We are a start-up selling a living, water-based soil treatment against grubs in turf.
We need a remote-controlled machine that injects it into grass slopes too steep for a tractor.

1. Ten machines a year. The first must be at work with contractors next season, and we expect to change details after it.
2. Carry 117 kg of liquid and keep it mixed. The filling opening must be at least 400 mm wide, for cleaning by hand.
3. Place the liquid 50 to 70 mm deep, at up to 6 bar, with at least 70 points per square metre of treated strip and none on the surface.
4. Working width 2,350 mm. For the trailer, stay within the 2.55 m road width and 3.3 m length.
5. Climb and cross slopes of 25 degrees, tank full or empty, on ground that twists by 10 degrees over the machine's length.
6. Reach 6 km/h on turf. Work six hours a day, with refills in the field.
7. No more than 600 kg ready to work, without the liquid.
8. One operator, by radio or by hand at the machine. Grip height must adjust without tools, from about 800 to 1,000 mm.
9. If the operator lets go or the radio link drops, the machine must stop and hold on the slope.
10. Carry our 2.4 kg positioning receiver (12 V, four M6 threads, 65 x 128 mm apart) under open sky.
11. Mud, rain and sun. Parts that wear in the soil must be replaceable one by one with ordinary tools.
12. It should be recognisable as ours from across a field.
13. Upper-middle price: reliability comes before the lowest cost.

The maker is a small machinery builder with cutting, forming, welding and machining, and with outside suppliers for castings, forgings, mouldings, printing, coating, hydraulics and electronics.

---

**What slope and turf ask for**

I budget 541 kg with oil and fuel, so 658 kg filled. On 25 degrees that needs 658 x 9.81 x sin 25 = 2.7 kN along the slope. At 6 km/h this is 4.5 kW before losses. Batteries for six hours of that would be 27 kWh, or about 180 kg at 0.15 kWh/kg, which breaks the mass limit. A 13.2 kW petrol engine with hydraulic drive fits.

**Needles that roll**

A needle bar that dips has to match the ground speed. With rows 69 mm apart, 6 km/h means 24 strokes a second. A tracked carrier pulling a needle roller avoids that, but shares its weight between tracks and needles.

So the two driven wheels are the needle rollers: drums of 440 mm diameter and 745 mm length, with 80 hollow injectors each. That gives 80 / (π x 0.44 x 0.745) = 78 points per square metre. The drums steer by their difference in speed, and two casters carry the front.

**An axle that moves under the weight**

Empty, the mass centre is 380 mm high. With the axle back it lies 255 mm ahead of the axle, and the machine rears only at atan(255/380) = 34 degrees. An axle fixed there would put 195 kg of the filled machine on the casters, weight that the needles need. With the axle 350 mm further forward it is 107 kg, but the empty machine then rears at 6 degrees.

The axle therefore slides 350 mm on two 35 mm chromed bars. The controller reads tilt and position, always assumes an empty tank, and stops a climb at 29 degrees. A tail skid catches the machine if the slide sticks forward or it brakes hard backing downhill. It is a bow of 38 mm tube under the deck's rear end, 120 mm above the turf. With the axle forward it lies 725 mm behind it and lands after 10 degrees; with the axle back, 375 mm and 19 degrees. In that second, worse case the empty machine's mass centre is then 514 mm ahead of the bow and 456 mm up, so it goes over only past atan(514/456) = 48 degrees. The slope takes 25 of them, and the rest is left for braking. The landing is to be tested. Where a slope starts sharply, the turf behind the drums is still flat: a bend of more than those 10 to 19 degrees brings the bow down early, and it takes weight off the needles. The cylinder pulls 766 mm² x 10.5 N/mm² = 8.0 kN, against 2.7 kN for the whole machine on the slope.

**Torque and holding**

The slope takes 2.7 kN x 0.22 m = 0.60 kN m over both drums. An orbital motor of 315 cm³ at 145 bar and 85 % gives 620 N m, so two leave half for rolling and piercing, without a reducer. Each hub face stands 11 mm from its drum's middle, so the motor's taper roller bearings carry the drum.

The drive reaction of 620 N m a side comes to 4.0 kN on each guide block, 154 mm apart. The hub is also the brake drum. Two spring-applied brakes of 700 N m hold 1.4 kN m, and braking bypasses the shaft key. The shaft's cone must carry most of the drive torque, so tightening its nut is a controlled step.

**Liquid only where a needle is buried**

A timed valve at each needle would mean 160 of them to drive. One face valve per drum does the timing, with a check valve and an orifice in the tee behind each needle: a stainless rotor with ten ports turns against a still PTFE disc with one window. A port for each of the 20 needle lines would leave 1 mm of land between 6 mm ports, so each port feeds two lines.

The price is depth. A jet lies at 285 cos θ - 220 mm, and its port can be open up to 27 degrees from the bottom, so liquid leaves between 34 and 65 mm down.

Injectors are hardened 420 stainless and screw in from outside on M16x1.5. Their bosses are welded into the shell and into an inner ring, so that side load does not bend the 5 mm shell alone. Combs of wear steel clean the bands between the rings of needles.

**A front that follows the ground**

A rigid front frame would lift a drum or a caster on twisted ground. The frame turns on a 60 mm spigot, 15 degrees each way. It is stainless box section, because liquid drips on it, and duplex 2205, because 304 would yield in the worst case. Gussets of 4 mm tie rails and arms together. The tank is 304. Its cone drains to one outlet, and surplus liquid from the pump returns to stir it. With a full tank the breather dips under on a steep slope, so it lets air in only.

**Making ten a year**

Most chassis parts are laser-cut or sawn S355, welded and powder coated. Faces that guide the axle are reamed or milled after welding. The drums are welded 5052 aluminium, with 6061 bosses for the injectors. The bands that they roll on are screwed on in halves. The 1,600 injectors a year are turned from hexagon bar.

The console cowl is vacuum formed on one simple tool, which needs leaning walls. Fenders and horn-shaped trims are printed in PA12: they give the machine its face, and change without tooling. Orange panels help it to be seen.

Engine, pumps, motors, brakes, cylinder, valves, liquid pump, wheels, radio, display and grips are bought.

**Hoses, leads and stopping**

Wheel motor hoses roll under the deck in half turns of 96 and 107 mm radius as the axle slides; the hose allows 90 mm. Feed tubes run along the scraper supports into the drums' open ends. The loom follows the handlebar and deck.

The stop button ends the ignition. Letting go of both hand levers, or losing the radio link, cuts the solenoid supply, whatever the controller does: pumps centre, brakes close, dosing ends.

**Assembly and service**

Weldments are coated first. The carriage is lifted ahead of the tail skid, moved back and held under the deck, the bars are passed through, and the guide blocks are screwed down through holes in the deck. Power unit, tanks, hood and handlebar follow, then the drums, and last the front frame with its tank. A drum comes off with five M14 bolts once its scraper, torque arm and distributor are out. Half a band comes off from outside with eight M5 screws.

**Check against the brief**

- Ten a year, first machines next season: only simple tools for spinning and vacuum forming; lead times of hydraulics and duplex box section to be confirmed.
- Liquid: met, 117 litres, 25 mm under the tank's shoulder. Opening: met, 468 mm inside the seal. Mixing: to be tested.
- Depth: missed for part of the dose, which starts at 34 mm; I estimate over four fifths within 50 to 70. The valve's window and ports must become narrow slots that shut the jets off at 16 degrees: 285 cos 16 - 220 = 54 mm. Pitching and play may then add 2 degrees before 50 mm is missed; each port is then open for only 14 of its 36 degrees, instead of nearly all. The slots' length, larger orifices and a damper for the pulses have to be worked out from your dose per square metre. Surface drips: to be tested. Pressure: met at the pump, 2 to 6 bar.
- Density: met, 78 under the drums.
- Width: missed in one pass. The drums span 2,350 mm, but the 860 mm between them stays untreated. A second pass, offset by about 800 mm, fills most of it. Do two passes suit you? The axle beam and deck fill the gap, so a third drum would mean a new layout, a higher price and a mass above 600 kg.
- Transport: met as drawn, 2,404 mm over the feed tubes and about 2.92 m with casters swung forward. The needle guards may add no more than 73 mm a side.
- Slope: to be tested. Climbing depends on the axle being back, crossing depends on the needles' grip, and both depend on the engine's oil supply when tilted. The sharp foot of a slope is to be tried too, because the tail skid touches the turf there.
- Twist: met, 15 degrees.
- Speed: the oil flow gives 500 deg/s x 0.22 m = 6.9 km/h; that the engine keeps up 6 km/h on turf isn't shown until the drag of rolling and piercing is measured. Six hours' work: to be tested, with refuelling from a 7.5 litre tank.
- Mass: open. The model comes to 541 kg by estimate, 38 kg over my own target of 503 kg; the parts still missing must stay within 59 kg, and the whole is to be weighed.
- Grips: met in four steps, at about 590, 750, 900 and 1,040 mm.
- Stop and hold: met in torque, 1.4 against 0.60 kN m; grip on wet turf to be tested. Letting go by radio is open: the transmitter isn't in the model yet, and must trip the stop relay when its levers are released.
- Receiver: met, on four M6 screws 65 x 128 mm apart; only its aerials, and the display and radio on a raised handlebar 0.7 to 1 m behind, stand higher.
- Single wearing parts: met, except for the two skids, which are welded on and must get screwed-on shoes where they rub on the ground. Injectors and combs come off one by one. So do the aluminium bands that the drums roll on: welded on, they could not be changed singly, so they are screwed on in halves. Their wear is to be tested: the screw heads lie flush with them and wear too, so a half must be changed while the sockets still hold a key. Weather: to be tested. Recognition: a matter for your eye. Price: not costed.

The weakest case is the front frame on its roll stop with one caster carrying 1.9 kN. I estimate about 200 N/mm², and 304 yields at 210. Facing down 25 degrees that caster could see 2.6 kN. At the 717 kg that the mass limit allows with liquid, it is 2.6 x 717 / 658 = 2.83 kN, or 289 kg, and the frame sees 200 x 2.83 / 1.9 = 298 N/mm². In 304 it would need 2.1 times the section modulus for 1.5 against yield. Duplex 2205 yields at 450, which gives 450 / 298 = 1.5 with the same sections. A wheel rated at 210 kg would be overloaded, so the casters have 8-ply tyres and a 350 kg rating. These are loads at rest: braking downhill, bumps and the fatigue of the welds come on top, and have to be worked out before release. Frame and wheels are both to be tested.

With the tank empty and the axle back, about 37 needles are buried at once under 4.3 kN, or 115 N each, so hard dry ground may stop them short. The force that a needle needs there must be measured before release; if it is more, the needles must become slimmer. Tight turns will tear turf, so the controller needs a limit on them, still to be found by trial. On paving the machine stands on its needle tips: paths and trailer ramps need mats, which are still to be chosen. A fixed guard must keep feet and hands off the turning needles. With the axle forward, the left feed tube's spare turn passes no more than about 40 mm from them, so guard and tubes have to be laid out together. No machine goes to a contractor without that guard.

Not yet in the model that follows:

- Holding up release: needle guards, the radio transmitter, screwed-on shoes for the skids, and narrow dosing slots with their orifices and damper.
- Weight: 59 kg left for all of it.

design.py (build123d, millimetres) builds the pieces and their assembly, and ends with product, the parts list, where each made piece names the folder of its shop programs. Its other words: bodies: what moves as one, the first standing still; joins: how the copies of a body hold; joints: a tree, each at 0 in the pose drawn; stops: copies that meet at the end of a range; rolls: how it runs on the floor; cables: drawn only; order: each copy with the way it comes from, and how far; show: about six seconds of the product at work; along: threaded on before the wire is fixed; digs: goes into the ground; carries: the load of its use; yearly: how many are made in a year; spec: the ratings, loads, sizes and flows of such a product; drives: what moves each axis; tools: tool points with their payload. Part 1 of 5:

FILE: design.py
"""Slope injection machine: a hydrostatic single-axle carrier on two injector drums, with a tank on a caster frame.

Sizes count as it works on turf: x forward, y to the left, z up from the underside of the drums. On a hard floor it stands on its injectors, which STANCE allows for.
"""
from functools import cache
from math import acos, asin, atan2, cos, degrees, hypot, radians, sin, sqrt, tan

from build123d import *


SIDES = (-1, 1)  # right, left
UP, DOWN, FORE, AFT, LEFT, RIGHT = (0, 0, 1), (0, 0, -1), (1, 0, 0), (-1, 0, 0), (0, 1, 0), (0, -1, 0)
CLEAR = {3: 3.4, 5: 5.5, 6: 6.6, 8: 9, 10: 11, 12: 13.5, 14: 15.5}  # clearance holes, ISO 273 medium
HEXAGONS = {6: (10, 4, 7), 8: (13, 5.3, 9.2), 10: (16, 6.4, 11.4), 12: (18, 7.5, 14.4), 14: (21, 8.8, 17), 16: (24, 10, 19.7), 20: (30, 12.5, 24)}  # flats, head, lock nut
CAP_HEADS = {5: 8.5, 6: 10, 8: 13, 10: 16, 12: 18}
BUTTON_HEADS = {3: (5.7, 1.65), 5: (9.5, 2.75), 6: (10.5, 3.3), 8: (14, 4.4)}
CLINCH_NUTS = {5: (6.4, 8.7, 2), 6: (8.7, 11, 4)}  # shank, body, height
G18, G18_PITCH, G18_CORE, G12, G12_PITCH = 9.73, 0.907, 8.8, 20.96, 1.814  # pipe threads G 1/8 and G 1/2
WELD_GAP, PRESS, BUSH_PRESS = 0.2, 0.02, 0.07

# Drums; lengths along the axle count from the machine's middle
AXLE_Z = DRUM_R = 220
DRUM_IN, DRUM_OUT = 430, 1175
BAND_T, BAND_W, SHELL_T, RIM_T, RIM_L, RIM_BORE = 4, 76, 5, 4, 36, 366
SHELL_R = DRUM_R - BAND_T - WELD_GAP
SHELL_L = DRUM_OUT - RIM_L - DRUM_IN
RIM_PATH = [(RIM_BORE / 2, 0), (190, 0, 10), (SHELL_R - RIM_T, 24, 10), (SHELL_R - RIM_T, RIM_L - RIM_T)]
ZONE_FIRST, ZONE_PITCH, ZONES, STAGGER, LINES = 535, 190, 4, 12, 20  # 80 injectors a drum, 78 to the square metre
BANDS = [ZONE_FIRST + ZONE_PITCH * (k + 0.5) for k in range(ZONES - 1)]
BAND_HALVES, BAND_ARC, BAND_SINK, BAND_SINK_D = (0, 180), 179.5, 2.8, 10  # each band is two halves, changed from outside
BAND_SCREWS = [(a, x) for a in (-80, -27, 27, 80) for x in (-20, 20)]  # angle, and distance from the band's middle; they pass beside hub disc and spider
INJECTORS = [(360 / LINES * k, ZONE_FIRST + ZONE_PITCH * n + STAGGER * (-1) ** k) for k in range(LINES) for n in range(ZONES)]
INJECTOR_L, INJECTOR_M, INJECTOR_PITCH, INJECTOR_SHANK, INJECTOR_AF, INJECTOR_COLLAR = 75, 16, 1.5, 22, 24, 7
INJECTOR_TIP, INJECTOR_BORE, INJECTOR_BORE_L, JET_D, JET_AT = 14, 7.5, 88, 2, 65  # the jets reach 65 under the turf
BOSS_D, BOSS_L, BOSS_TAIL, BOSS_TAP, BOSS_PLAY = 30, 40, 26, 27, 0.25  # each injector's seat is welded into the shell and into a tie ring
TIE_R, TIE_T, TIE_W = 188, 4, 72
TEE_AF, TEE_DROP, TEE_L, TUBE_D = 14, 18, 40, 8
TEE_SEAT = DRUM_R - BOSS_L
TUBE_R = TEE_SEAT - TEE_DROP
DISC_T, SPIDER_T, DISC_R, HUB_FACE, SPIDER_AT = 10, 8, SHELL_R - SHELL_T - WELD_GAP, 813, 1040  # the hub stands in the drum's middle

# Wheel motors, brakes and hubs
MOTOR_FACE, MOTOR_PILOT, MOTOR_PCD, MOTOR_FLANGE, MOTOR_NOSE, MOTOR_REAR = HUB_FACE - 103, 125, 160, 20, 40, 130
BRAKE_PCD, BRAKE_PLATE, BRAKE_D = 78, 6, 160
CONE_AT, CONE_D, CONE_L, CONE_TAPER, KEY_W, KEY_TOP = HUB_FACE - 20, 35, 47, 0.1, 6, 19.5  # shaft cone 1:10 to ISO/R 775, key 6 x 6, thread M20x1.5
HUB_D, HUB_CUP, HUB_PILOT, HUB_PCD, HUB_BOLTS = 176, 35, 70, 140, 5  # wheel face: five M14 on 140
HUB_WEB, DRUM_WASHER = HUB_FACE - CONE_AT, (15, 28, 2.5)

# Distributor; lengths count from the rotor's ported face
ROTOR_D, ROTOR_T, ROTOR_PCD, ROTOR_PILOT, PORTS, PORT_D, PORT_R = 110, 30, 94, 40, 10, 6, 22.5
ROTOR_FACE, ROTOR_TURN = SPIDER_AT + SPIDER_T + ROTOR_T, -180 / LINES  # each port lies between the two lines that it feeds
SEAL_SHAFT, SEAL_D, SEAL_W, SEAL_WEB, DRAIN_D = 25, 35, 7, 2, 3
BEARING_AT, BEARING_BORE, BEARING_D, BEARING_W = 56, 20, 42, 12  # two 6004
HOUSING_D, HOUSING_END, HOUSING_PCD, CHAMBER_D, CHAMBER_L, FEED_AT = 80, 102, 59, 64, 38, 27
TIMING_T, WINDOW_D, DOWEL_D, DOWEL_L, DOWEL_AT = 14, 8, 6, 45, 6
PORT_SEAT, PORT_FLAT_L, FEED_SEAT, SPOT_D = ROTOR_D / 2 - 1, 24, HOUSING_D / 2 - 1.2, 18  # sealing faces of the G 1/8 ports, ISO 16030
ELBOW_H, ELBOW_L, ELBOW_D, ELBOW_STOP, ELBOW_BORE = 15, 23.5, 15, 5, 5.6  # the feed tube leaves along the housing, inside the drum's turning tubes
GROOVE_AT, GROOVE_W, GROOVE_D = 3, 4, 59.2
SPRING_D, SPRING_WIRE, SPRING_COILS, SPRING_FREE = 61, 4, 2, 48  # 145 N, against 40 N of the O-ring's friction
ARM_Y, TORQUE_T = ROTOR_FACE + HOUSING_END, 6

# Axle carriage, scrapers and slide
BEAM_W, BEAM_H, BEAM_WALL, POT_W, FLANGE_T, FLANGE_W = 150, 120, 4, 150, 16, 180
BEAM_TOP = AXLE_Z + BEAM_H / 2
HOSE_HOLE, HOSE_YS, HOSE_Z, BRAKE_LINE_Y = 32, (120, 212, 262), 188, 520
SLIDE, SLIDE_BACK, BAR_D, BAR_Y, BAR_REAR, BAR_PLAY = 350, 150, 35, 300, -315, 0.05  # the axle runs SLIDE_BACK back under the deck, and the rest of its stroke forward
BAR_PILOT, BAR_PILOT_L, LARGE_WASHER, GUSSET_T = 28, 18, (13, 44, 4), 8
PAD_T, BLOCK_W, BLOCK_H, BLOCK_L, BLOCK_BOLTS, BLOCK_SINK, BLOCK_SINK_D, BLOCK_XS, BAR_BUSH = 10, 90, 50, 50, 66, 14, 15, (-122, 32), 39
BAR_BUSH_L, WIPER_D, WIPER_W, WIPER_SEAT, LEAD_IN = 40, 42, 4, 4.5, 0.5
BAR_Z = BEAM_TOP + PAD_T + BLOCK_H / 2
RAM_HOSES_AT, RAM_HOSES_HOLE, PISTON_AT, PISTON_L = (-420, -105), 44, 57, 38
RAM_Z, RAM_PIN, RAM_REAR, RAM_FRONT, RAM_EYE, LUG_T = BAR_Z, 20, -520, 170, 25, 10
SCRAPER_R, SCRAPER_ANGLE, STAY_ANGLE, SCRAPER_TILT = 390, 160, 33, 14
TUBE_SQ, TUBE_WALL, CARRIER_Y, CARRIER_T, CAP_T = 40, 3, 392, 10, 10
BEAM_HALF = CARRIER_Y + CARRIER_T
POT_L = MOTOR_FACE - FLANGE_T - BEAM_HALF
SEAT_T, SEAT_YS, SEAT_BOLTS, SCRAPER_T, SCRAPER_FROM = 8, (495, 1075), 60, 4, 402
SCRAPER_REAR, SCRAPER_FRONT, FINGER_TIP, FINGER_W = -58, 70, 172, 70

# Chassis
DECK_Z, DECK_T, DECK_REAR, NOSE_X, NOSE_T, DECK_HALF, WING_HALF, WING = 344, 6, -565, 410, 20, 245, 352, (-320, 170)
DECK_TOP, RAIL_Y, RAIL_REAR, EAR_X, EAR_T, EAR_Z = DECK_Z + DECK_T, 155, -560, BAR_REAR + 3, 10, 286
ROLL_Z, ROLL, SPIGOT_D, SPIGOT_COLLAR, THRUST_T, HEAD_L, ROLL_STOP_R, ROLL_STOP_D = 400, 15, 60, (80, 8), 3, 150, 68, 25
HEAD_X = NOSE_X + NOSE_T + SPIGOT_COLLAR[1] + THRUST_T
TAIL_X, TAIL_Z, TAIL_D, TAIL_WALL, TAIL_BEND = -525, 139, 38, 4, 80  # the tail skid lands before the handlebar does
CRANK_Z, CRANK_D, PUMP_SHAFT, BELL_L, BELL_PCD, PUMP_BOLTS, PUMP_PILOT = 480, 25.4, 19, 110, 165, 106.4, 82.55  # SAE A flange
BELL_PILOT, BELL_PILOT_L = 146, 4  # engine face to SAE J609, flange B
ENGINE_BOLTS = [(x, y) for x in (-250, -100) for y in (-100, 100)]
SILENCER_Y, SILENCER_Z, SILENCER_R, SILENCER_X, GUARD_R, GUARD_T, GUARD_L = 290, 645, 62, -320, 70, 1.5, 340
GUARD_SLOT_PITCH, GUARD_SCREWS = 25, (110, 255)
SHIELD_WRAP, SHIELD_TURN, SHIELD_L = 100, 168, 430  # it parts silencer and tail pipe from the fuel tank
OIL_X, OIL_SEAM, OIL_L, OIL_Y, OIL_W, OIL_H, OIL_T, OIL_FOOT_T, OIL_CUT = -240, 150, 368, -219, 166, 365, 3, 6, (50, 112)
OIL_Z = DECK_TOP + OIL_FOOT_T
FILTER_AT, FILLER_AT, FILTER_BOLTS, GAUGE_Y, GAUGE_ZS = (58, -75), (262, -80), 76, -108, (50, 304)  # on the oil tank
OIL_PAD_T = 10  # tapped pads inside it
OIL_BOLTS = [(x, OIL_Y - y) for x in (OIL_X - 22, OIL_X + OIL_L + 22) for y in (22, 88)]
FUEL_X, FUEL_L, FUEL_Y, FUEL_W, FUEL_H = -240, 370, 215, 165, 145
FUEL_NECK = [(20, 55, 105), (-150, 15, 135), (-230, 0, 210)]  # it is filled from behind the engine, away from the exhaust
FUEL_BOLTS = [(x, FUEL_Y + y) for x in (FUEL_X - 16, FUEL_X + FUEL_L + 16) for y in (30, 105)]
BATTERY_AT, BATTERY, POLE_X, POLE_Y, STRAP_T, STRAP_BOLTS = (-430, -200), (181, 77, 167), 70, 26, 2, 226
VALVE_AT, TILT_AT, FUSE_AT, FUSE_BOLTS = (255, -205), (265, 205), (-505, -100), 60
UNIT_BOLTS, TILT_BOLTS = [(-60, 0), (60, 0)], [(-32, 0), (32, 0)]

# Hood and mast
HOOD_Y, HOOD_T, PANEL_T, HORN_W, FENDER_T = 100, 4, 3, 46, 4
HOOD_BOLTS = [(x, s * (HOOD_Y + 24)) for s in SIDES for x in (45, 370)]
HOOD_TOP = [(15, 728), (90, 728, 20), (362, 565, 20), (390, 505)]
GRILLE_ENDS, GRILLE_HALF, GRILLE_T, GRILLE_SLOT, GRILLE_PITCH, GRILLE_ROWS = (12, 286), 88, 2, 7, 10, 4
VENT_ENDS, VENT_HALF, GRILLE_SCREWS = (42, 256), 76, [(x, s * 78) for x in (26, 272) for s in SIDES]
HOOD_EDGE = [(392, 510, 10), (364, 585, 60), (280, 668, 150), (150, 728, 150), (12, 735, 5)]
HORN_SCREWS, PANEL_SCREWS, FENDER_SCREWS = [(140, 708), (245, 665), (322, 606)], [(48, 672)], [(150, 595), (230, 590)]
HOOD_SCREWS = [*HORN_SCREWS, *PANEL_SCREWS, *FENDER_SCREWS]
HORN_BACK = [(8, 716), (70, 750), (185, 741), (285, 703), (355, 645), (386, 575)]
HORN_BELLY = [(358, 560), (300, 602), (200, 660), (100, 692), (22, 694)]
HORN_NOTCHES, HORN_SEAT, COVER_WASHER = 11, 11, (6.4, 18, 1.6)
FENDER_ROWS = [(90, 606, 556, 552, 340), (160, 607, 557, 552, 342), (240, 600, 553, 541, 341), (330, 566, 528, 492, 333), (400, 516, 480, 431, 310), (468, 438, 402, 372, 245)]  # x, heights of lip, root and edge, width
FENDER_SLOT, FENDER_HOLE = (215, 285, -255, -231), (262, -175)
MAST_T, MAST_TOP, MAST_BOLTS = 4, 915, [(-390, 400), (-390, 480)]
MAST_STRUT = [(-225, MAST_TOP), (-105, MAST_TOP, 6), (25, 728, 6), (72, 728)]
STRUT_BOLT, RECEIVER_X, RECEIVER_BOLTS = 52, -125, [(x, y) for x in (-200, -135) for y in (-64, 64)]
AERIAL_X, AERIAL_Y, AERIAL_L = -275, 48, 265

# Handlebar; its own sizes count from the pivot, along the beam
PIVOT_X, PIVOT_Z, BAR_RISE, PIVOT_D, PIVOT_SLEEVE, LIFT, LIFT_STEPS = -470, 486, 17, 16, 24, 30, 4
STEM_W, STEM_H, STEM_FROM, STEM_TO, SECTOR_T, CHEEK_T, LOCK_R, LIFT_STOP_R = 60, 50, 30, -540, 8, 10, 140, 85
CHEEK_Y, PIVOT_BORE = STEM_W / 2 + SECTOR_T + 1.5, PIVOT_D + 0.5
LOCK_PIN_D, LOCK_PIN_L, LOCK_DROP = 16, 114.5, 15  # the pin passes under the beam, through both cheeks
LOOP_D, LOOP_WALL, LOOP_R = 26.9, 2.6, 60
LOOP_Z = STEM_H / 2 + LOOP_D / 2
LOOP_HALF = [(-215, 92, LOOP_Z), (-345, 196, LOOP_Z), (-665, 223, LOOP_Z), (-915, 410, -170)]
CONSOLE_Z, CONSOLE_T, TRAY_T, CONSOLE_REAR, CONSOLE_L = LOOP_Z + LOOP_D / 2, 3, 2, -650, 385
COWL_RIM = [(0, 224), (305, 198), (CONSOLE_L, 100)]
COWL_LEAN, COWL_REAR_LEAN, COWL_T, COWL_R, COWL_SCREW_H = 28, 20, 2.2, 10, 24
COWL_TOP, COWL_LEDGE, COWL_CROWN = [(40, 110), (350, 54)], [(100, 78), (350, 26)], [(0, 232), (CONSOLE_L, 106)]
STOP_HOLE, STOP_NUT_H, STAY_T, STOP_AT = 22.3, 6, 5, (55, 60)  # across and up the console's rear face
BOARD_AT, BOARD, BOARD_HOLES, STANDOFF_H, LOOM_HOLE, LEAD_HOLE = (140, 0), (110, 170, 1.6), (100, 160), 8, (250, 75), 48
GROMMET_D, GROMMETS = 44, [*[(LOOM_HOLE[0], s * LOOM_HOLE[1]) for s in SIDES], (LEAD_HOLE, 0)]
PLUGS = {"supply": (41, -65), "right loom": (41, -33), "left loom": (41, 18), "post": (41, 63), "grips": (-44, -5), "console": (-44, 42)}  # on the board
TVS_INSET = 6  # from a plug's CAN pins to their surge protector
KEY_AT, KEY_HOLE, MODE_AT, MODE_HOLE = (95, -135), 19.3, (-55, 60), 12.3  # the key hangs under the tray; the switch for hand or radio stands beside the stop button
POST_D, POST_WALL, POST_R, POST_PATH = 20, 2, 40, [(CONSOLE_REAR + 25, 130, CONSOLE_Z - 10), (-730, 130, CONSOLE_Z - 10), (-825, 130, 68), (-825, 410, 68)]
DISPLAY_Y, RADIO_Y, GRIP_L, TWIST = 195, 365, 125, 25

# Caster frame
CASTER_X, CASTER_Y, FRAME_TOP, CROSS_W, CROSS_H, FRAME_WALL = 1270, 920, 440, 50, 90, 3
ARM_W, ARM_H, ARM_SWEEP, ARM_END_Y, HEAD_HALF, HEAD_RAIL_END = 40, 80, 36, 860, 47, 707
HEAD_D, HEAD_BUSH, HEAD_BUSH_L, HEAD_PLATE_T = 80, 65, 40, 10
HEAD_RAIL_MITRE = 20  # the rails' front ends clear the tank's cone
HEAD_GUSSET_T, HEAD_GUSSET_REAR, HEAD_GUSSET_REACH, HEAD_GUSSET_TIP, HEAD_GUSSET_R = 4, 480, 80, 18, 220  # it runs HEAD_GUSSET_REACH along each arm
HEAD_WINDOW, HEAD_WINDOW_R = (555, 625), 20  # the head's web and the spigot's washers pass through it
EYE_Y, EYE_Z, EYE_SLEEVE, EYE_SLEEVE_L = 575, 388, 24, CROSS_W + 2
CROSS_HOLES = [(s * y, z) for s in SIDES for y in (170, 258, 592, 680) for z in (372, 420) if (y, z) != (592, 372)]
SLEEVE_D, KINGPIN_D, KINGPIN_COLLAR, SLEEVE_BUSH, BUSH_FLANGE, LOCK_T, LOCK_X, NIPPLE_AT = 50, 35, (60, 6), 39, 2, 10, 56, 52
PLUNGER_M, PLUNGER_THREAD, PLUNGER_PIN, PLUNGER_TRAVEL = 16, 26, 10, 8
TYRE_R, TYRE_W, TRAIL, FORK_IN, FORK_T, FORK_TOP, WHEEL_AXLE = 152, 152, 85, 190, 10, 332, 20
SLEEVE_Z = FORK_TOP + KINGPIN_COLLAR[1] + BUSH_FLANGE
SKID_W, SKID_T, SKID_R = 80, 10, 40
SKID_REAR = HEAD_X + HEAD_L - HEAD_PLATE_T + SKID_T / 2
SKID_PATH = [(1288, FRAME_TOP - CROSS_H), (1288, 258), (1185, 150), (1020, 95), (790, 95), (SKID_REAR, 150), (SKID_REAR, 348)]
SHELF_Z, SHELF_T, DOSER_AT, DOSER_BOLTS = 393, 8, (560, -310), [(x, y) for x in (-40, 40) for y in (-72, 72)]
METER_AT, METER_BOLTS, STRAINER_AT, STRAINER_BOLTS = (835, -505), [(52, -24), (52, 24)], (1125, -445), (-20, 20)
STRAINER_SEAT = CASTER_X - CROSS_W / 2 - SHELF_T

# Tank: its 117 litres stand 25 under the shoulder
TANK_X, TANK_R, TANK_T, CONE_T, TANK_LOW, TANK_HIGH, CONE_H, NECK_R, NECK_LOW, NECK_HIGH = 905, 365, 2, 3, 592, 787, 282, 240, 857, 939
TANK_CONE = [(14, 0), (36, 0, 10), (TANK_R - CONE_T, CONE_H - 12, 12), (TANK_R - CONE_T, CONE_H)]
TANK_ROOF = [(NECK_R - 8, 0), (NECK_R + 4, 0, 10), (TANK_R - TANK_T, NECK_LOW - TANK_HIGH - 8, 8), (TANK_R - TANK_T, NECK_LOW - TANK_HIGH - TANK_T + 4)]
SHELL_TOP = NECK_LOW - TANK_T - TANK_ROOF[-1][1]
GASKET_H, GASKET_FREE, LID_H = 4, 5.8, 50  # the foam over the neck's edge, squeezed and free
BOW_DRAW, SWING_BOLT_L = 6, 65  # the knob springs the bow's end BOW_DRAW down onto the clamp lugs, which keeps the foam squeezed; the bow is drawn unsprung
LID_PATH = [(0, 0), (112, 0, 420), (226, LID_H, 10), (253, LID_H, 6), (253, LID_H + 14)]
LID_Z = NECK_HIGH + GASKET_H + LID_H
LUG_REACH, HINGE_Z, BOW_W, BOW_T, BOW_END, BOW_SEAT, LID_POST_H, BARREL_D, LID_LUG_T, SWING_STOP = 34, 945, 34, 10, 300, 985, 30, 20, 6, 28
BARREL_BORE, OPEN_STOP_R, OPEN_STOP_LEAN = 10.3, 38, 30
LUG_GAPS = (BOW_W / 2 + 0.5, 6.5)  # half the room between the lugs, at the hinge and at the clamp
HINGE_Y, CLAMP_Y = [s * (sqrt(NECK_R**2 - gap**2) + LUG_REACH) for s, gap in zip(SIDES, LUG_GAPS)]
LID_OPEN, SWING = degrees(acos(-5 / OPEN_STOP_R)) + OPEN_STOP_LEAN, 180 - degrees(asin(10 / SWING_STOP))  # both end on a stop bolt
SOCKET_D, SOCKET_L, SOCKET_NOSE, SOCKET_BORE, VENT_L = 28, 28, 22, 15, 82
SOCKET_HOLE, NECK_T, TANK_SEAM, LID_POST_D, VALVE_L, SPINDLE_AT = SOCKET_NOSE + 0.5, 3, -58, 22, 46, 21
SHELL_SOCKETS, NECK_SOCKETS, ROOF_SOCKET_R, VENT_ANGLE, CAP_ANGLE = [(-86, 757), (-86, 616)], [(38, 888), (178, 888), (196, 888)], 295, 52, 128
LEG_T, LEG_OFFSET, TANK_PAD_T = 5, 24, 12
LEG_R = ARM_END_Y - (CASTER_X - CROSS_W / 2 - TANK_X) / tan(radians(ARM_SWEEP))
LEG_ANGLES = [90 * s for s in SIDES]
BRACE_AT, BRACE_W, BRACE_T, BRACE_TAIL, BRACE_END_Y, BRACE_LUG_T, BRACE_SLEEVE = 560, 50, 8, 102, 315, 6, 18  # it leaves its arm BRACE_AT along it
BRACE_HOLE, BRACE_BOLTS, BRACE_LUG_BOLTS = BRACE_SLEEVE + 0.25, (36, 80), (335, 372)  # on the arm from the bend; on the lug from the middle
SEAM_W, SEAM_H = 7, 0.25  # the dressed weld of the tank's shell


def polar(r, angle):
    return r * cos(radians(angle)), r * sin(radians(angle))


def ring(d, count, start=0):
    return [polar(d / 2, start + 360 * k / count) for k in range(count)]


def at(point, up=UP, ahead=None):
    return Plane(point, x_dir=ahead, z_dir=up).location


def lengthwise(y, x=0, z=0):
    """Place of a plate that is drawn in side view; its thickness runs from y to the right."""
    return at((x, y, z), RIGHT, FORE)


def crosswise(x, y=0, z=0):
    """Place of a plate that is drawn in front view; its thickness runs from x forward."""
    return at((x, y, z), FORE, LEFT)


def paired(y, t, x=0, z=0):
    """Two side plates of thickness t, their inner faces y from the middle."""
    return [lengthwise(-y, x, z), lengthwise(y + t, x, z)]


def course(points, closed=False):
    """Lines and arcs through corners (x, y) or (x, y, radius)."""
    corners, stops = [Vector(p[0], p[1]) for p in points], []
    for k, (corner, point) in enumerate(zip(corners, points)):
        if len(point) < 3 or not point[2]:
            stops.append((corner, None, corner))
            continue
        back, on = (corners[k - 1] - corner).normalized(), (corners[(k + 1) % len(corners)] - corner).normalized()
        half = acos(back.dot(on)) / 2
        reach = point[2] / tan(half)
        stops.append((corner + back * reach, corner + (back + on).normalized() * point[2] * (1 / sin(half) - 1), corner + on * reach))
    edges = []
    for k, (start, middle, end) in enumerate(stops):
        if middle is not None:
            edges.append(Edge.make_three_point_arc(start, middle, end))
        goal = stops[(k + 1) % len(stops)][0]
        if (closed or k + 1 < len(stops)) and (goal - end).length > 1e-6:
            edges.append(Edge.make_line(end, goal))
    return edges


def outline(points):
    face = Face(Wire(course(points, closed=True)))
    return face if face.normal_at().Z > 0 else -face


def mirrored(half):
    """The whole outline from its half on the +x side."""
    return [*half, *[(-p[0], *p[1:]) for p in reversed(half)]]


def strip(path, t):
    """Section of a bent sheet that lies t thick on the left of its path (t < 0: on the right)."""
    ways = [(Vector(b[0], b[1]) - Vector(a[0], a[1])).normalized() for a, b in zip(path, path[1:])]
    other = []
    for k, point in enumerate(path):
        before, after = ways[max(k - 1, 0)], ways[min(k, len(ways) - 1)]
        shift = Vector(*UP).cross(before + after) * (t / (1 + before.dot(after)))
        radius = point[2] - t * (1 if before.cross(after).Z > 0 else -1) if len(point) > 2 else 0
        other.append((point[0] + shift.X, point[1] + shift.Y, radius))
    return outline([*path, *reversed(other)])


def arc_slot(r, start, sweep, width):
    with BuildSketch(mode=Mode.PRIVATE) as slot:
        SlotArc(Edge.make_circle(r, start_angle=start, end_angle=start + sweep), width)
    return slot.sketch


def bent_path(points, radius):
    """Centre line of a bent tube through corners in space."""
    corners, edges = [Vector(p) for p in points], []
    last = corners[0]
    for before, corner, after in zip(corners, corners[1:], corners[2:]):
        back, on = (before - corner).normalized(), (after - corner).normalized()
        half = acos(back.dot(on)) / 2
        start, end = corner + back * (radius / tan(half)), corner + on * (radius / tan(half))
        edges += [Edge.make_line(last, start), Edge.make_three_point_arc(start, corner + (back + on).normalized() * radius * (1 / sin(half) - 1), end)]
        last = end
    return Wire([*edges, Edge.make_line(last, corners[-1])])


def pipe(points, radius, d, wall=0):
    path = bent_path(points, radius)
    start = Plane(points[0], z_dir=Vector(points[1]) - Vector(points[0]))
    add(Solid.sweep(Face(Wire.make_circle(d / 2, start), [Wire.make_circle(d / 2 - wall, start)] if wall else None), path))


def rod(d, a, b, mode=Mode.ADD):
    way = Vector(b) - Vector(a)
    add(Solid.make_cylinder(d / 2, way.length, Plane(a, z_dir=way)), mode=mode)


def bore(d, a, b):
    rod(d, a, b, Mode.SUBTRACT)


def holes(d, points):
    with Locations(*points):
        Hole(d / 2)


def block(xs, ys, zs, r=0, along=None, mode=Mode.ADD):
    """A block between limits, with all its edges, or those along one axis, rounded."""
    solid = Solid.make_box(*(max(v) - min(v) for v in (xs, ys, zs)), Plane((min(xs), min(ys), min(zs))))
    add(solid.fillet(r, solid.edges().filter_by(along) if along else solid.edges()) if r else solid, mode=mode)


def hexagon(flats, z0, z1):
    extrude(Pos(0, 0, z0) * outline(ring(2 * flats / sqrt(3), 6)), z1 - z0)


def turned(section, mode=Mode.ADD):
    """Revolves a half section, or its corners (r, z), about z."""
    revolve(Plane.XZ * (section if isinstance(section, Face) else outline(section)), Axis.Z, mode=mode)


def chamfered(d, z0, z1, c=0.5, inside=False):
    """Corners (r, z) of a round or a bore with both ends chamfered."""
    mouth = d / 2 + (c if inside else -c)
    return [(mouth, z0), (d / 2, z0 + c), (d / 2, z1 - c), (mouth, z1)]


def box_tube(w, h, wall, z0, z1):
    """Rectangular hollow section along z, with an outside corner radius of two walls."""
    corners = lambda inset: [(x * (w / 2 - inset), y * (h / 2 - inset), 2 * wall - inset) for x, y in ((1, 1), (-1, 1), (-1, -1), (1, -1))]
    extrude(Pos(0, 0, z0) * Face(outline(corners(0)).outer_wire(), [outline(corners(wall)).outer_wire()]), z1 - z0, dir=UP)


def rectangle(x0, x1, y0, y1, r=0):
    return outline([(x0, y0, r), (x1, y0, r), (x1, y1, r), (x0, y1, r)])


# ---------------------------------------------------------------- standard parts


@cache
def make_hex_bolt(d, length):
    with BuildPart() as bolt:
        hexagon(HEXAGONS[d][0], 0, HEXAGONS[d][1])
        turned([(0, 0), (d / 2, 0), (d / 2, 0.6 - length), (d / 2 - 0.6, -length), (0, -length)])
    return bolt.part


@cache
def make_cap_screw(d, length):
    with BuildPart() as screw:
        turned([(0, d), (CAP_HEADS[d] / 2, d), (CAP_HEADS[d] / 2, 0), (d / 2, 0), (d / 2, 0.6 - length), (d / 2 - 0.6, -length), (0, -length)])
        extrude(Pos(0, 0, d) * outline(ring(0.9 * d, 6)), -0.55 * d, mode=Mode.SUBTRACT)
    return screw.part


@cache
def make_button_screw(d, length):
    across, high = BUTTON_HEADS[d]
    with BuildPart() as screw:
        turned([(0, high), (0.4 * d, high), (across / 2, 0.3 * high), (across / 2, 0), (d / 2, 0), (d / 2, 0.4 - length), (d / 2 - 0.4, -length), (0, -length)])
        extrude(Pos(0, 0, high) * outline(ring(0.7 * d, 6)), -0.6 * high, mode=Mode.SUBTRACT)
    return screw.part


@cache
def make_lock_nut(d):
    flats, _, high = HEXAGONS[d]
    with BuildPart() as nut:
        hexagon(flats, 0, 0.75 * high)
        rod(0.85 * flats, (0, 0, 0), (0, 0, high))
        Hole(d / 2)
    return nut.part


@cache
def make_clinch_nut(d):
    shank, body, high = CLINCH_NUTS[d]
    with BuildPart() as nut:
        turned([(d / 2, -0.9), (shank / 2, -0.9), (shank / 2, 0), (body / 2, 0), (body / 2, high), (d / 2, high)])
    return nut.part


@cache
def make_ring(inside, outside, length):
    """Washers, plain bushes, bearing rings, seals and spacers."""
    with BuildPart() as part:
        turned([(inside / 2, 0), (outside / 2, 0), (outside / 2, length), (inside / 2, length)])
    return part.part


@cache
def make_flanged_bush():
    r, out = KINGPIN_D / 2, (SLEEVE_BUSH + BUSH_PRESS) / 2
    with BuildPart() as bush:
        turned([(r, BUSH_FLANGE), (23.5, BUSH_FLANGE), (23.5, 0), (out, 0), (out, -23), (out - 0.4, -24), (r, -24)])
    return bush.part


@cache
def make_push_in_fitting():
    with BuildPart() as fitting:
        turned([(3, -6), (G18 / 2, -6), (G18 / 2, 0), (6.9, 0), (6.9, 21), (TUBE_D / 2, 21), (TUBE_D / 2, 2.5), (3, 2.5)])
        hexagon(14, 0, 2.5)
        Hole(3)
    return fitting.part


@cache
def make_push_in_elbow():
    with BuildPart() as elbow:
        turned([(0, -6), (G18 / 2, -6), (G18 / 2, 0), (6, 0), (6, ELBOW_H), (0, ELBOW_H)])
        hexagon(13, 0, 5)
        rod(ELBOW_D, (-ELBOW_D / 2, 0, ELBOW_H), (ELBOW_L, 0, ELBOW_H))
        bore(ELBOW_BORE, (0, 0, -6), (0, 0, ELBOW_H))
        bore(TUBE_D - 2, (-4, 0, ELBOW_H), (ELBOW_STOP, 0, ELBOW_H))
        bore(TUBE_D, (ELBOW_STOP, 0, ELBOW_H), (ELBOW_L, 0, ELBOW_H))
    return elbow.part


@cache
def make_plunger_body():
    with BuildPart() as body:
        rod(PLUNGER_M, (0, 0, -PLUNGER_THREAD), (0, 0, 0))
        hexagon(19, 0, 8)
        Hole(PLUNGER_PIN / 2 + 0.05)
    return body.part


@cache
def make_plunger_pin():
    tip, r = -PLUNGER_THREAD - PLUNGER_TRAVEL, PLUNGER_PIN / 2
    with BuildPart() as pin:
        turned([(0, tip), (r - 1, tip), (r, tip + 1), (r, 8), (8, 8), (8, 30, 3), (0, 30)])
        block((0, 42), (-5, 5), (20, 28), 3)  # lever
    return pin.part


@cache
def make_plunger_nut():
    with BuildPart() as nut:
        hexagon(24, 0, 8)
        Hole(PLUNGER_M / 2)
    return nut.part


def make_lock_pin():
    """The two balls that spring out behind the far cheek are left out"""
    r = LOCK_PIN_D / 2
    with BuildPart() as pin:
        turned([(0, -LOCK_PIN_L), (r - 2.4, -LOCK_PIN_L), (r, 2.4 - LOCK_PIN_L), (r, 0), (11, 0), (11, 3), (6, 3), (6, 28.5), (0, 28.5)])
        block((-25, 25), (-11.5, 11.5), (3, 23), 11, Axis.Z)
    return pin.part


@cache
def make_eye_bolt():
    with BuildPart() as bolt:
        turned([(0, -20), (6, -20), (6, 0), (15, 0), (15, 5), (9, 12), (0, 12)])
        with Locations(Location((0, 0, 28), (90, 0, 0))):
            Torus(21, 6)
    return bolt.part


@cache
def make_grease_nipple():
    with BuildPart() as nipple:
        turned([(0, -4.5), (3, -4.5), (3, 4), (2.2, 6), (3.25, 8), (2, 10.5), (0, 10.5)])
        hexagon(7, 0, 3)
    return nipple.part


# ---------------------------------------------------------------- drums


@cache
def make_drum_shell():
    with BuildPart() as shell:
        turned(rectangle(SHELL_R - SHELL_T, SHELL_R, 0, SHELL_L))
        with Locations(*[at((*polar(SHELL_R, a), z - DRUM_IN), (*polar(1, a), 0)) for a, z in INJECTORS]):
            Cylinder((BOSS_D + BOSS_PLAY) / 2, 4 * SHELL_T, mode=Mode.SUBTRACT)
        with Locations(*[at((*polar(SHELL_R, a + half), y + x - DRUM_IN), (*polar(1, a + half), 0)) for y in BANDS for half in BAND_HALVES for a, x in BAND_SCREWS]):
            Cylinder(2.5, 4 * SHELL_T, mode=Mode.SUBTRACT)  # M5
    return shell.part


TIE_HOLES = [(a, y - ZONE_FIRST + TIE_W / 2) for a, y in INJECTORS[::ZONES]]


@cache
def make_tie_ring():
    with BuildPart() as tie:
        turned(rectangle(TIE_R - TIE_T, TIE_R, 0, TIE_W))
        with Locations(*[at((*polar(TIE_R, a), z), (*polar(1, a), 0)) for a, z in TIE_HOLES]):
            Cylinder((BOSS_TAIL + BOSS_PLAY) / 2, 4 * TIE_T, mode=Mode.SUBTRACT)
    return tie.part


BOSS_FOOT = [(BOSS_TAIL / 2 - 1, -BOSS_L), (BOSS_TAIL / 2, 1 - BOSS_L), (BOSS_TAIL / 2, TIE_R - DRUM_R), (BOSS_D / 2, TIE_R - DRUM_R)]
BOSS_HEAD, TEE_TAP = [(BOSS_D / 2 - 0.5, 0), (BOSS_D / 2, -0.5)], 8


@cache
def make_injector_boss():
    """Its origin is the face that the injector's collar bears on."""
    with BuildPart() as boss:
        turned([(0, -BOSS_L), *BOSS_FOOT, *reversed(BOSS_HEAD), (0, 0)])
        Hole(G18_CORE / 2)
        bore(INJECTOR_M, (0, 0, 0), (0, 0, -BOSS_TAP))
        bore(BOSS_MOUTH, (0, 0, 0), (0, 0, -THREAD_RUN_OUT - 1))
        bore(G18, (0, 0, -BOSS_L), (0, 0, TEE_TAP - BOSS_L))
    return boss.part


@cache
def make_drum_band():
    with BuildPart() as band:
        revolve(Rot(0, 0, -BAND_ARC / 2) * (Plane.XZ * rectangle(SHELL_R, DRUM_R, 0, BAND_W)), Axis.Z, BAND_ARC)
        for a, x in BAND_SCREWS:
            z = BAND_W / 2 + x
            bore(CLEAR[5], (*polar(SHELL_R - 2, a), z), (*polar(DRUM_R + 1, a), z))
            bore(BAND_SINK_D, (*polar(DRUM_R - BAND_SINK, a), z), (*polar(DRUM_R + 1, a), z))
    return band.part


@cache
def make_drum_rim():
    with BuildPart() as rim:
        turned(strip(RIM_PATH, -RIM_T))
    return rim.part


def drum_web(t, pilot):
    """Disc with a pilot bore and a hole for each tube line."""
    rod(2 * DISC_R, (0, 0, 0), (0, 0, t))
    Hole(pilot / 2 + 0.15)
    holes(16, ring(2 * TUBE_R, LINES))


@cache
def make_hub_disc():
    with BuildPart() as disc:
        drum_web(DISC_T, HUB_PILOT)
        holes(CLEAR[14], ring(HUB_PCD, HUB_BOLTS))
    return disc.part


@cache
def make_spider():
    with BuildPart() as disc:
        drum_web(SPIDER_T, ROTOR_PILOT)
        window = outline([(53, -20, 10), (122, -66, 12), (148, 0, 100), (122, 66, 12), (53, 20, 10)])  # a socket reaches the hub bolt through it
        for k in range(HUB_BOLTS):
            extrude(Rot(0, 0, 360 * k / HUB_BOLTS) * window, SPIDER_T, mode=Mode.SUBTRACT)
        holes(6, ring(ROTOR_PCD, HUB_BOLTS, 180 + ROTOR_TURN))
    return disc.part


INJECTOR_NOSE = [(2, INJECTOR_L), (INJECTOR_TIP / 2, INJECTOR_L - 7), (INJECTOR_TIP / 2, 38), (INJECTOR_AF / 2 - 0.5, INJECTOR_COLLAR)]
INJECTOR_TAIL = [(INJECTOR_M / 2 - 1.2, -INJECTOR_SHANK), (INJECTOR_M / 2, 1.2 - INJECTOR_SHANK), (INJECTOR_M / 2, 0)]
THREAD_RUN_OUT, BOSS_MOUTH = 3, INJECTOR_M + 0.5  # the boss is counterbored for the run-out


@cache
def make_injector():
    floor = INJECTOR_BORE_L - INJECTOR_SHANK
    with BuildPart() as injector:
        turned([(0, INJECTOR_L), *INJECTOR_NOSE, *reversed(INJECTOR_TAIL), (0, -INJECTOR_SHANK)])
        hexagon(INJECTOR_AF, 0, INJECTOR_COLLAR)
        turned([(0, -INJECTOR_SHANK), (INJECTOR_BORE / 2, -INJECTOR_SHANK), (INJECTOR_BORE / 2, floor), (0, floor + INJECTOR_BORE / 2 * tan(radians(20)))], Mode.SUBTRACT)
        bore(JET_D, (-INJECTOR_TIP, 0, JET_AT), (INJECTOR_TIP, 0, JET_AT))
    return injector.part


@cache
def make_injector_tee():
    with BuildPart() as tee:
        rod(G18, (0, 0, 0), (0, 0, 6))
        hexagon(TEE_AF, -7, 0)
        rod(12, (0, 0, 0), (0, 0, -TEE_DROP))
        block((-TEE_L / 2, TEE_L / 2), (-7, 7), (-TEE_DROP - 7, 7 - TEE_DROP))
        bore(4, (0, 0, 6), (0, 0, -TEE_DROP))
        bore(TUBE_D + 0.2, (-TEE_L, 0, -TEE_DROP), (TEE_L, 0, -TEE_DROP))
    return tee.part


# ---------------------------------------------------------------- distributors

ROTOR_SPIGOT = [(BEARING_BORE / 2 - 0.5, BEARING_AT + 2 * BEARING_W - 0.2), (BEARING_BORE / 2, BEARING_AT + 2 * BEARING_W - 1.2), (BEARING_BORE / 2, BEARING_AT),
                (SEAL_SHAFT / 2 - 0.7, BEARING_AT), (SEAL_SHAFT / 2, BEARING_AT - 2), (SEAL_SHAFT / 2, 0), (ROTOR_D / 2 - 1, 0), (ROTOR_D / 2, -1), (ROTOR_D / 2, -ROTOR_T)]
ROTOR_BACK = [(ROTOR_PILOT / 2 - 1, -ROTOR_T - 6), (ROTOR_PILOT / 2, -ROTOR_T - 5), (ROTOR_PILOT / 2, -ROTOR_T)]
ROTOR_TAP, PORT_TAP, PORT_WAY_END = 20, 10, PORT_R - PORT_D / 2 - 1
ROTOR_BOLTS = ring(ROTOR_PCD, HUB_BOLTS, 180)
PORT_ANGLES = [360 / PORTS * (k + 0.5) for k in range(PORTS)]


@cache
def make_rotor():
    top = ROTOR_SPIGOT[0][1]
    with BuildPart() as rotor:
        turned([(0, top), *ROTOR_SPIGOT, *reversed(ROTOR_BACK), (0, ROTOR_BACK[0][1])])
        bore(8, (0, 0, top), (0, 0, top - ROTOR_TAP))
        holes(CLEAR[6], ROTOR_BOLTS)
        for a in PORT_ANGLES:
            bore(PORT_D, (*polar(PORT_R, a), 0), (*polar(PORT_R, a), -ROTOR_T / 2))
            bore(G18_CORE, (*polar(ROTOR_D, a), -ROTOR_T / 2), (*polar(PORT_WAY_END, a), -ROTOR_T / 2))
            bore(G18, (*polar(ROTOR_D, a), -ROTOR_T / 2), (*polar(PORT_SEAT - PORT_TAP, a), -ROTOR_T / 2))
            extrude(Rot(0, 0, a) * rectangle(PORT_SEAT, ROTOR_D, -15, 15), -PORT_FLAT_L, mode=Mode.SUBTRACT)
    return rotor.part


HOUSING_START, SEAL_END = 1, CHAMBER_L + SEAL_W  # the liquid presses the seal onto a web; what passes it drains ahead of the bearings
LEAK_AT = SEAL_END + SEAL_WEB
HOUSING_CHAMBER = [(CHAMBER_D / 2 + 0.7, HOUSING_START), (CHAMBER_D / 2, 3), (CHAMBER_D / 2, CHAMBER_L), (SEAL_D / 2 + 0.5, CHAMBER_L), (SEAL_D / 2, CHAMBER_L + 1), (SEAL_D / 2, SEAL_END)]
HOUSING_SEATS = [(BEARING_D / 2 + 0.7, HOUSING_END), ((BEARING_D - PRESS) / 2, HOUSING_END - 1), ((BEARING_D - PRESS) / 2, BEARING_AT), (SEAL_D / 2, BEARING_AT), (SEAL_D / 2, LEAK_AT)]
HOUSING_NECK, HOUSING_TAP, DOWEL_FLOOR, DOWEL_PLAY = SEAL_SHAFT + 1, 14, DOWEL_AT + DOWEL_L + 1.5, 0.5
DOWELS = ring(2 * PORT_R, 4)[1:]  # they share the disc's friction, and let it in one way only
HOUSING_SCREWS, DRAIN_AT = ring(HOUSING_PCD, 4, 45), (LEAK_AT + BEARING_AT) / 2


@cache
def make_housing():
    with BuildPart() as housing:
        turned([*HOUSING_CHAMBER, (HOUSING_NECK / 2, SEAL_END), (HOUSING_NECK / 2, LEAK_AT), *reversed(HOUSING_SEATS), *reversed(chamfered(HOUSING_D, HOUSING_START, HOUSING_END))])
        bore(G18, (-HOUSING_D, 0, FEED_AT), (-CHAMBER_D / 2 + 2, 0, FEED_AT))
        bore(DRAIN_D, (HOUSING_D, 0, DRAIN_AT), (SEAL_D / 2 - 1, 0, DRAIN_AT))
        bore(SPOT_D, (-HOUSING_D, 0, FEED_AT), (-FEED_SEAT, 0, FEED_AT))
        for x, y in DOWELS:
            bore(DOWEL_D - PRESS, (x, y, CHAMBER_L), (x, y, DOWEL_FLOOR))
        for x, y in HOUSING_SCREWS:
            bore(6, (x, y, HOUSING_END), (x, y, HOUSING_END - HOUSING_TAP))
    return housing.part


TIMING_D, DISC_LIFT = CHAMBER_D - 0.3, 0.2  # the dowels let the disc lift no further off the rotor


@cache
def make_timing_disc():
    with BuildPart() as disc:
        turned([(HOUSING_NECK / 2, 0), *chamfered(TIMING_D, 0, TIMING_T), (HOUSING_NECK / 2, TIMING_T)])
        turned(rectangle(GROOVE_D / 2, CHAMBER_D / 2, GROOVE_AT, GROOVE_AT + GROOVE_W), Mode.SUBTRACT)
        holes(WINDOW_D, [(PORT_R, 0)])  # it faces the ground, and feeds a line only while its jets are 34 or more under the turf
        for x, y in DOWELS:
            bore(DOWEL_D + DOWEL_PLAY, (x, y, TIMING_T), (x, y, DOWEL_AT - DISC_LIFT))
    return disc.part


@cache
def make_timing_spring():
    with BuildPart() as spring:
        turned(rectangle(SPRING_D / 2 - SPRING_WIRE, SPRING_D / 2, 0, CHAMBER_L - TIMING_T))
    return spring.part


@cache
def make_o_ring():
    with BuildPart() as seal:
        Torus(31, 1.5)
    return seal.part


@cache
def make_dowel():
    with BuildPart() as pin:
        rod(DOWEL_D, (0, 0, 0), (0, 0, DOWEL_L))
    return pin.part


def torque_plate(angles):
    rod(HOUSING_D + 8, (0, 0, 0), (0, 0, TORQUE_T))
    for a in angles:
        extrude(Rot(0, 0, a) * rectangle(0, SCRAPER_R + 20, -18, 18, 12), TORQUE_T)
    holes(CLEAR[10], [polar(SCRAPER_R, a) for a in angles])
    holes(CLEAR[6], HOUSING_SCREWS)


def make_torque_arm():
    with BuildPart() as arm:
        torque_plate([SCRAPER_ANGLE])
    return arm.part


def make_torque_vee():
    with BuildPart() as arm:
        torque_plate([SCRAPER_ANGLE, STAY_ANGLE])
    return arm.part


# ---------------------------------------------------------------- wheel drives

MOTOR_BOLTS, BRAKE_SCREWS = ring(MOTOR_PCD, 4, 45), ring(BRAKE_PCD, 4, 45)
CONE_END = CONE_D - CONE_TAPER * CONE_L


@cache
def make_wheel_motor():
    with BuildPart() as motor:
        turned([(0, -MOTOR_REAR), (48, -MOTOR_REAR), (52, 4 - MOTOR_REAR), (52, -10), (MOTOR_PILOT / 2 - 1, -10), (MOTOR_PILOT / 2, -9), (MOTOR_PILOT / 2, 0), (50, 0),
                (50, MOTOR_NOSE), (29, MOTOR_NOSE), (29, CONE_AT - MOTOR_FACE - 8), (0, CONE_AT - MOTOR_FACE - 8)])
        block((-74, 74), (-74, 74), (0, MOTOR_FLANGE), 16, Axis.Z)
        for y in (-24, 24):
            rod(26, (0, y, -MOTOR_REAR), (0, y, -MOTOR_REAR - 20))  # G 1/2 ports
        bore(CONE_D + 0.1, (0, 0, 0), (0, 0, 100))
        holes(CLEAR[12], MOTOR_BOLTS)
        for x, y in BRAKE_SCREWS:
            bore(8, (x, y, MOTOR_NOSE), (x, y, MOTOR_NOSE - 16))
    return motor.part

@cache
def make_motor_shaft():
    root = MOTOR_FACE - CONE_AT
    with BuildPart() as shaft:
        turned([(0, root), (CONE_D / 2, root), (CONE_D / 2, 0), (CONE_END / 2 + 0.1, CONE_L - 2), (10, CONE_L - 2), (10, CONE_L + 30), (0, CONE_L + 30)])
        block((KEY_TOP - KEY_W - 0.3, KEY_TOP - 0.3), (-KEY_W / 2 + 0.02, KEY_W / 2 - 0.02), (6, 38))
    return shaft.part


@cache
def make_brake():
    with BuildPart() as brake:
        turned([(29.2, 0), (96, 0), (96, 12), (93, 12), (93, BRAKE_PLATE), (29.2, BRAKE_PLATE)])
        for start in (12, 192):
            revolve(Rot(0, 0, start) * (Plane.XZ * rectangle(62, BRAKE_D / 2 - 0.3, BRAKE_PLATE, 38)), Axis.Z, 156)  # shoes
        block((54, 76), (-14, 14), (BRAKE_PLATE, 32))  # anchor
        rod(26, (-62, -18, 20), (-62, 18, 20))  # spring cylinder, released by oil
        block((-70, -54), (-10, 10), (BRAKE_PLATE, 20))
        holes(CLEAR[8], BRAKE_SCREWS)
    return brake.part


HUB_FRONT = [(HUB_PILOT / 2 - 1, CONE_L), (HUB_PILOT / 2, CONE_L - 1), (HUB_PILOT / 2, HUB_WEB), (HUB_D / 2 - 1, HUB_WEB), (HUB_D / 2, HUB_WEB - 1)]
HUB_INSIDE = [(BRAKE_D / 2 + 1, -HUB_CUP), (BRAKE_D / 2, 1 - HUB_CUP), (BRAKE_D / 2, 0), (CONE_D / 2, 0), (CONE_END / 2, CONE_L)]


@cache
def make_hub():
    with BuildPart() as hub:
        turned([*HUB_FRONT, (HUB_D / 2, -HUB_CUP), *HUB_INSIDE])
        block((0, KEY_TOP), (-KEY_W / 2, KEY_W / 2), (0, CONE_L), mode=Mode.SUBTRACT)
        for x, y in ring(HUB_PCD, HUB_BOLTS):
            bore(14, (x, y, 0), (x, y, HUB_WEB))
    return hub.part


# ---------------------------------------------------------------- axle carriage


def make_axle_beam():
    with BuildPart() as beam:
        box_tube(BEAM_W, BEAM_H, BEAM_WALL, -BEAM_HALF, BEAM_HALF)
        for z in [s * y for s in SIDES for y in HOSE_YS]:
            bore(HOSE_HOLE, (-BEAM_W, HOSE_Z - AXLE_Z, z), (0, HOSE_Z - AXLE_Z, z))
    return beam.part


@cache
def make_motor_pot():
    """It carries the motor into the drum's middle, and is wider inside than the motor's pilot and screws; x points down."""
    with BuildPart() as pot:
        box_tube(POT_W, POT_W, BEAM_WALL, 0, POT_L)
        bore(HOSE_HOLE, (-POT_W, 0, BRAKE_LINE_Y - BEAM_HALF), (0, 0, BRAKE_LINE_Y - BEAM_HALF))
    return pot.part


@cache
def make_motor_flange():
    with BuildPart() as flange:
        extrude(rectangle(-FLANGE_W / 2, FLANGE_W / 2, -FLANGE_W / 2, FLANGE_W / 2, 20), FLANGE_T)
        Hole(MOTOR_PILOT / 2 + 0.2)
        holes(12, MOTOR_BOLTS)
    return flange.part


BLOCK_SCREWS = [(x, s * BLOCK_BOLTS / 2) for x in BLOCK_XS for s in SIDES]
PAD_OUTLINE = rectangle(BLOCK_XS[0] - BLOCK_L / 2 - 2, BLOCK_XS[1] + BLOCK_L / 2 + 2, -BLOCK_W / 2 - 2, BLOCK_W / 2 + 2, 5)


@cache
def make_guide_pad():
    with BuildPart() as pad:
        extrude(PAD_OUTLINE, PAD_T)
        holes(8, BLOCK_SCREWS)
    return pad.part


@cache
def make_pad_gusset():
    """Its origin is the axle beam's upper rear edge."""
    reach = BLOCK_XS[0] - BLOCK_L / 2 + BEAM_W / 2
    with BuildPart() as gusset:
        extrude(outline([(0, 0), (reach, 0), (reach, -12), (-12, 15 - BEAM_H), (0, 15 - BEAM_H)]), GUSSET_T)
    return gusset.part


@cache
def make_guide_block():
    with BuildPart() as guide:
        block((-BLOCK_W / 2, BLOCK_W / 2), (-BLOCK_H / 2, BLOCK_H / 2), (0, BLOCK_L))
        mouth = [(0, 0), (WIPER_D / 2 + LEAD_IN, 0), (WIPER_D / 2, LEAD_IN), (WIPER_D / 2, WIPER_SEAT), (BAR_BUSH / 2 + LEAD_IN, WIPER_SEAT), (BAR_BUSH / 2, WIPER_SEAT + LEAD_IN)]
        turned([*mouth, *[(r, BLOCK_L - z) for r, z in reversed(mouth)]], Mode.SUBTRACT)
        for x in (-BLOCK_BOLTS / 2, BLOCK_BOLTS / 2):
            bore(CLEAR[8], (x, -BLOCK_H, BLOCK_L / 2), (x, BLOCK_H, BLOCK_L / 2))
            bore(BLOCK_SINK_D, (x, BLOCK_H / 2 - BLOCK_SINK, BLOCK_L / 2), (x, BLOCK_H, BLOCK_L / 2))
    return guide.part


BAR_SHOULDER, BAR_TAP = NOSE_X - BAR_REAR, 30
BAR_L = BAR_SHOULDER + BAR_PILOT_L
BAR_NOSE = [(BAR_PILOT / 2 - 1, BAR_L), (BAR_PILOT / 2, BAR_L - 1), (BAR_PILOT / 2, BAR_SHOULDER), (BAR_D / 2 - 0.5, BAR_SHOULDER), (BAR_D / 2, BAR_SHOULDER - 2)]
BAR_TAIL = [(BAR_D / 2 - 1, 0), (BAR_D / 2, 1)]


@cache
def make_guide_bar():
    with BuildPart() as bar:
        turned([(0, 0), *BAR_TAIL, *reversed(BAR_NOSE), (0, BAR_L)])
        bore(12, (0, 0, BAR_L), (0, 0, BAR_L - BAR_TAP))
    return bar.part


@cache
def make_axle_lug():
    """It wraps the axle beam's top and front wall."""
    foot, low, rear, wall = BEAM_TOP - RAM_Z, AXLE_Z - BEAM_H / 2 + 12 - RAM_Z, -BEAM_W / 2 + 10 - RAM_FRONT, BEAM_W / 2 - RAM_FRONT
    with BuildPart() as lug:
        extrude(outline([(rear, foot), (wall, foot), (wall, low), (wall + 12, low), (24, -20, 20), (24, 24, 20), (-20, 24, 20), (-34, foot + 12, 8), (rear, foot + 12)]), LUG_T)
        Hole(RAM_PIN / 2 + 0.15)
    return lug.part


@cache
def make_deck_lug():
    with BuildPart() as lug:
        extrude(outline([(38, DECK_Z - RAM_Z), (-38, DECK_Z - RAM_Z), (-20, -24, 20), (20, -24, 20)]), LUG_T)
        Hole(RAM_PIN / 2 + 0.15)
    return lug.part


def make_ram_barrel():
    with BuildPart() as barrel:
        rod(50, (40, 0, 0), (498, 0, 0))
        rod(40, (0, -RAM_EYE / 2, 0), (0, RAM_EYE / 2, 0))
        block((0, 40), (-RAM_EYE / 2, RAM_EYE / 2), (-15, 15))
        block((70, 130), (-60, 0), (-20, 20))  # load-holding valve
        rod(16, (50, 0, 0), (50, -45, 0))  # plug of the position transducer
        bore(RAM_PIN + 0.1, (0, -20, 0), (0, 20, 0))
        bore(40, (PISTON_AT, 0, 0), (PISTON_AT + PISTON_L + SLIDE, 0, 0))
        bore(25.1, (440, 0, 0), (500, 0, 0))
    return barrel.part


def make_ram_rod():
    piston = PISTON_AT + SLIDE_BACK - (RAM_FRONT - RAM_REAR)
    with BuildPart() as ram:
        rod(25, (piston, 0, 0), (-14, 0, 0))
        rod(39.9, (piston, 0, 0), (piston + PISTON_L, 0, 0))
        rod(40, (0, -RAM_EYE / 2 - 0.01, 0), (0, RAM_EYE / 2 + 0.01, 0))
        bore(RAM_PIN + 0.1, (0, -20, 0), (0, 20, 0))
    return ram.part
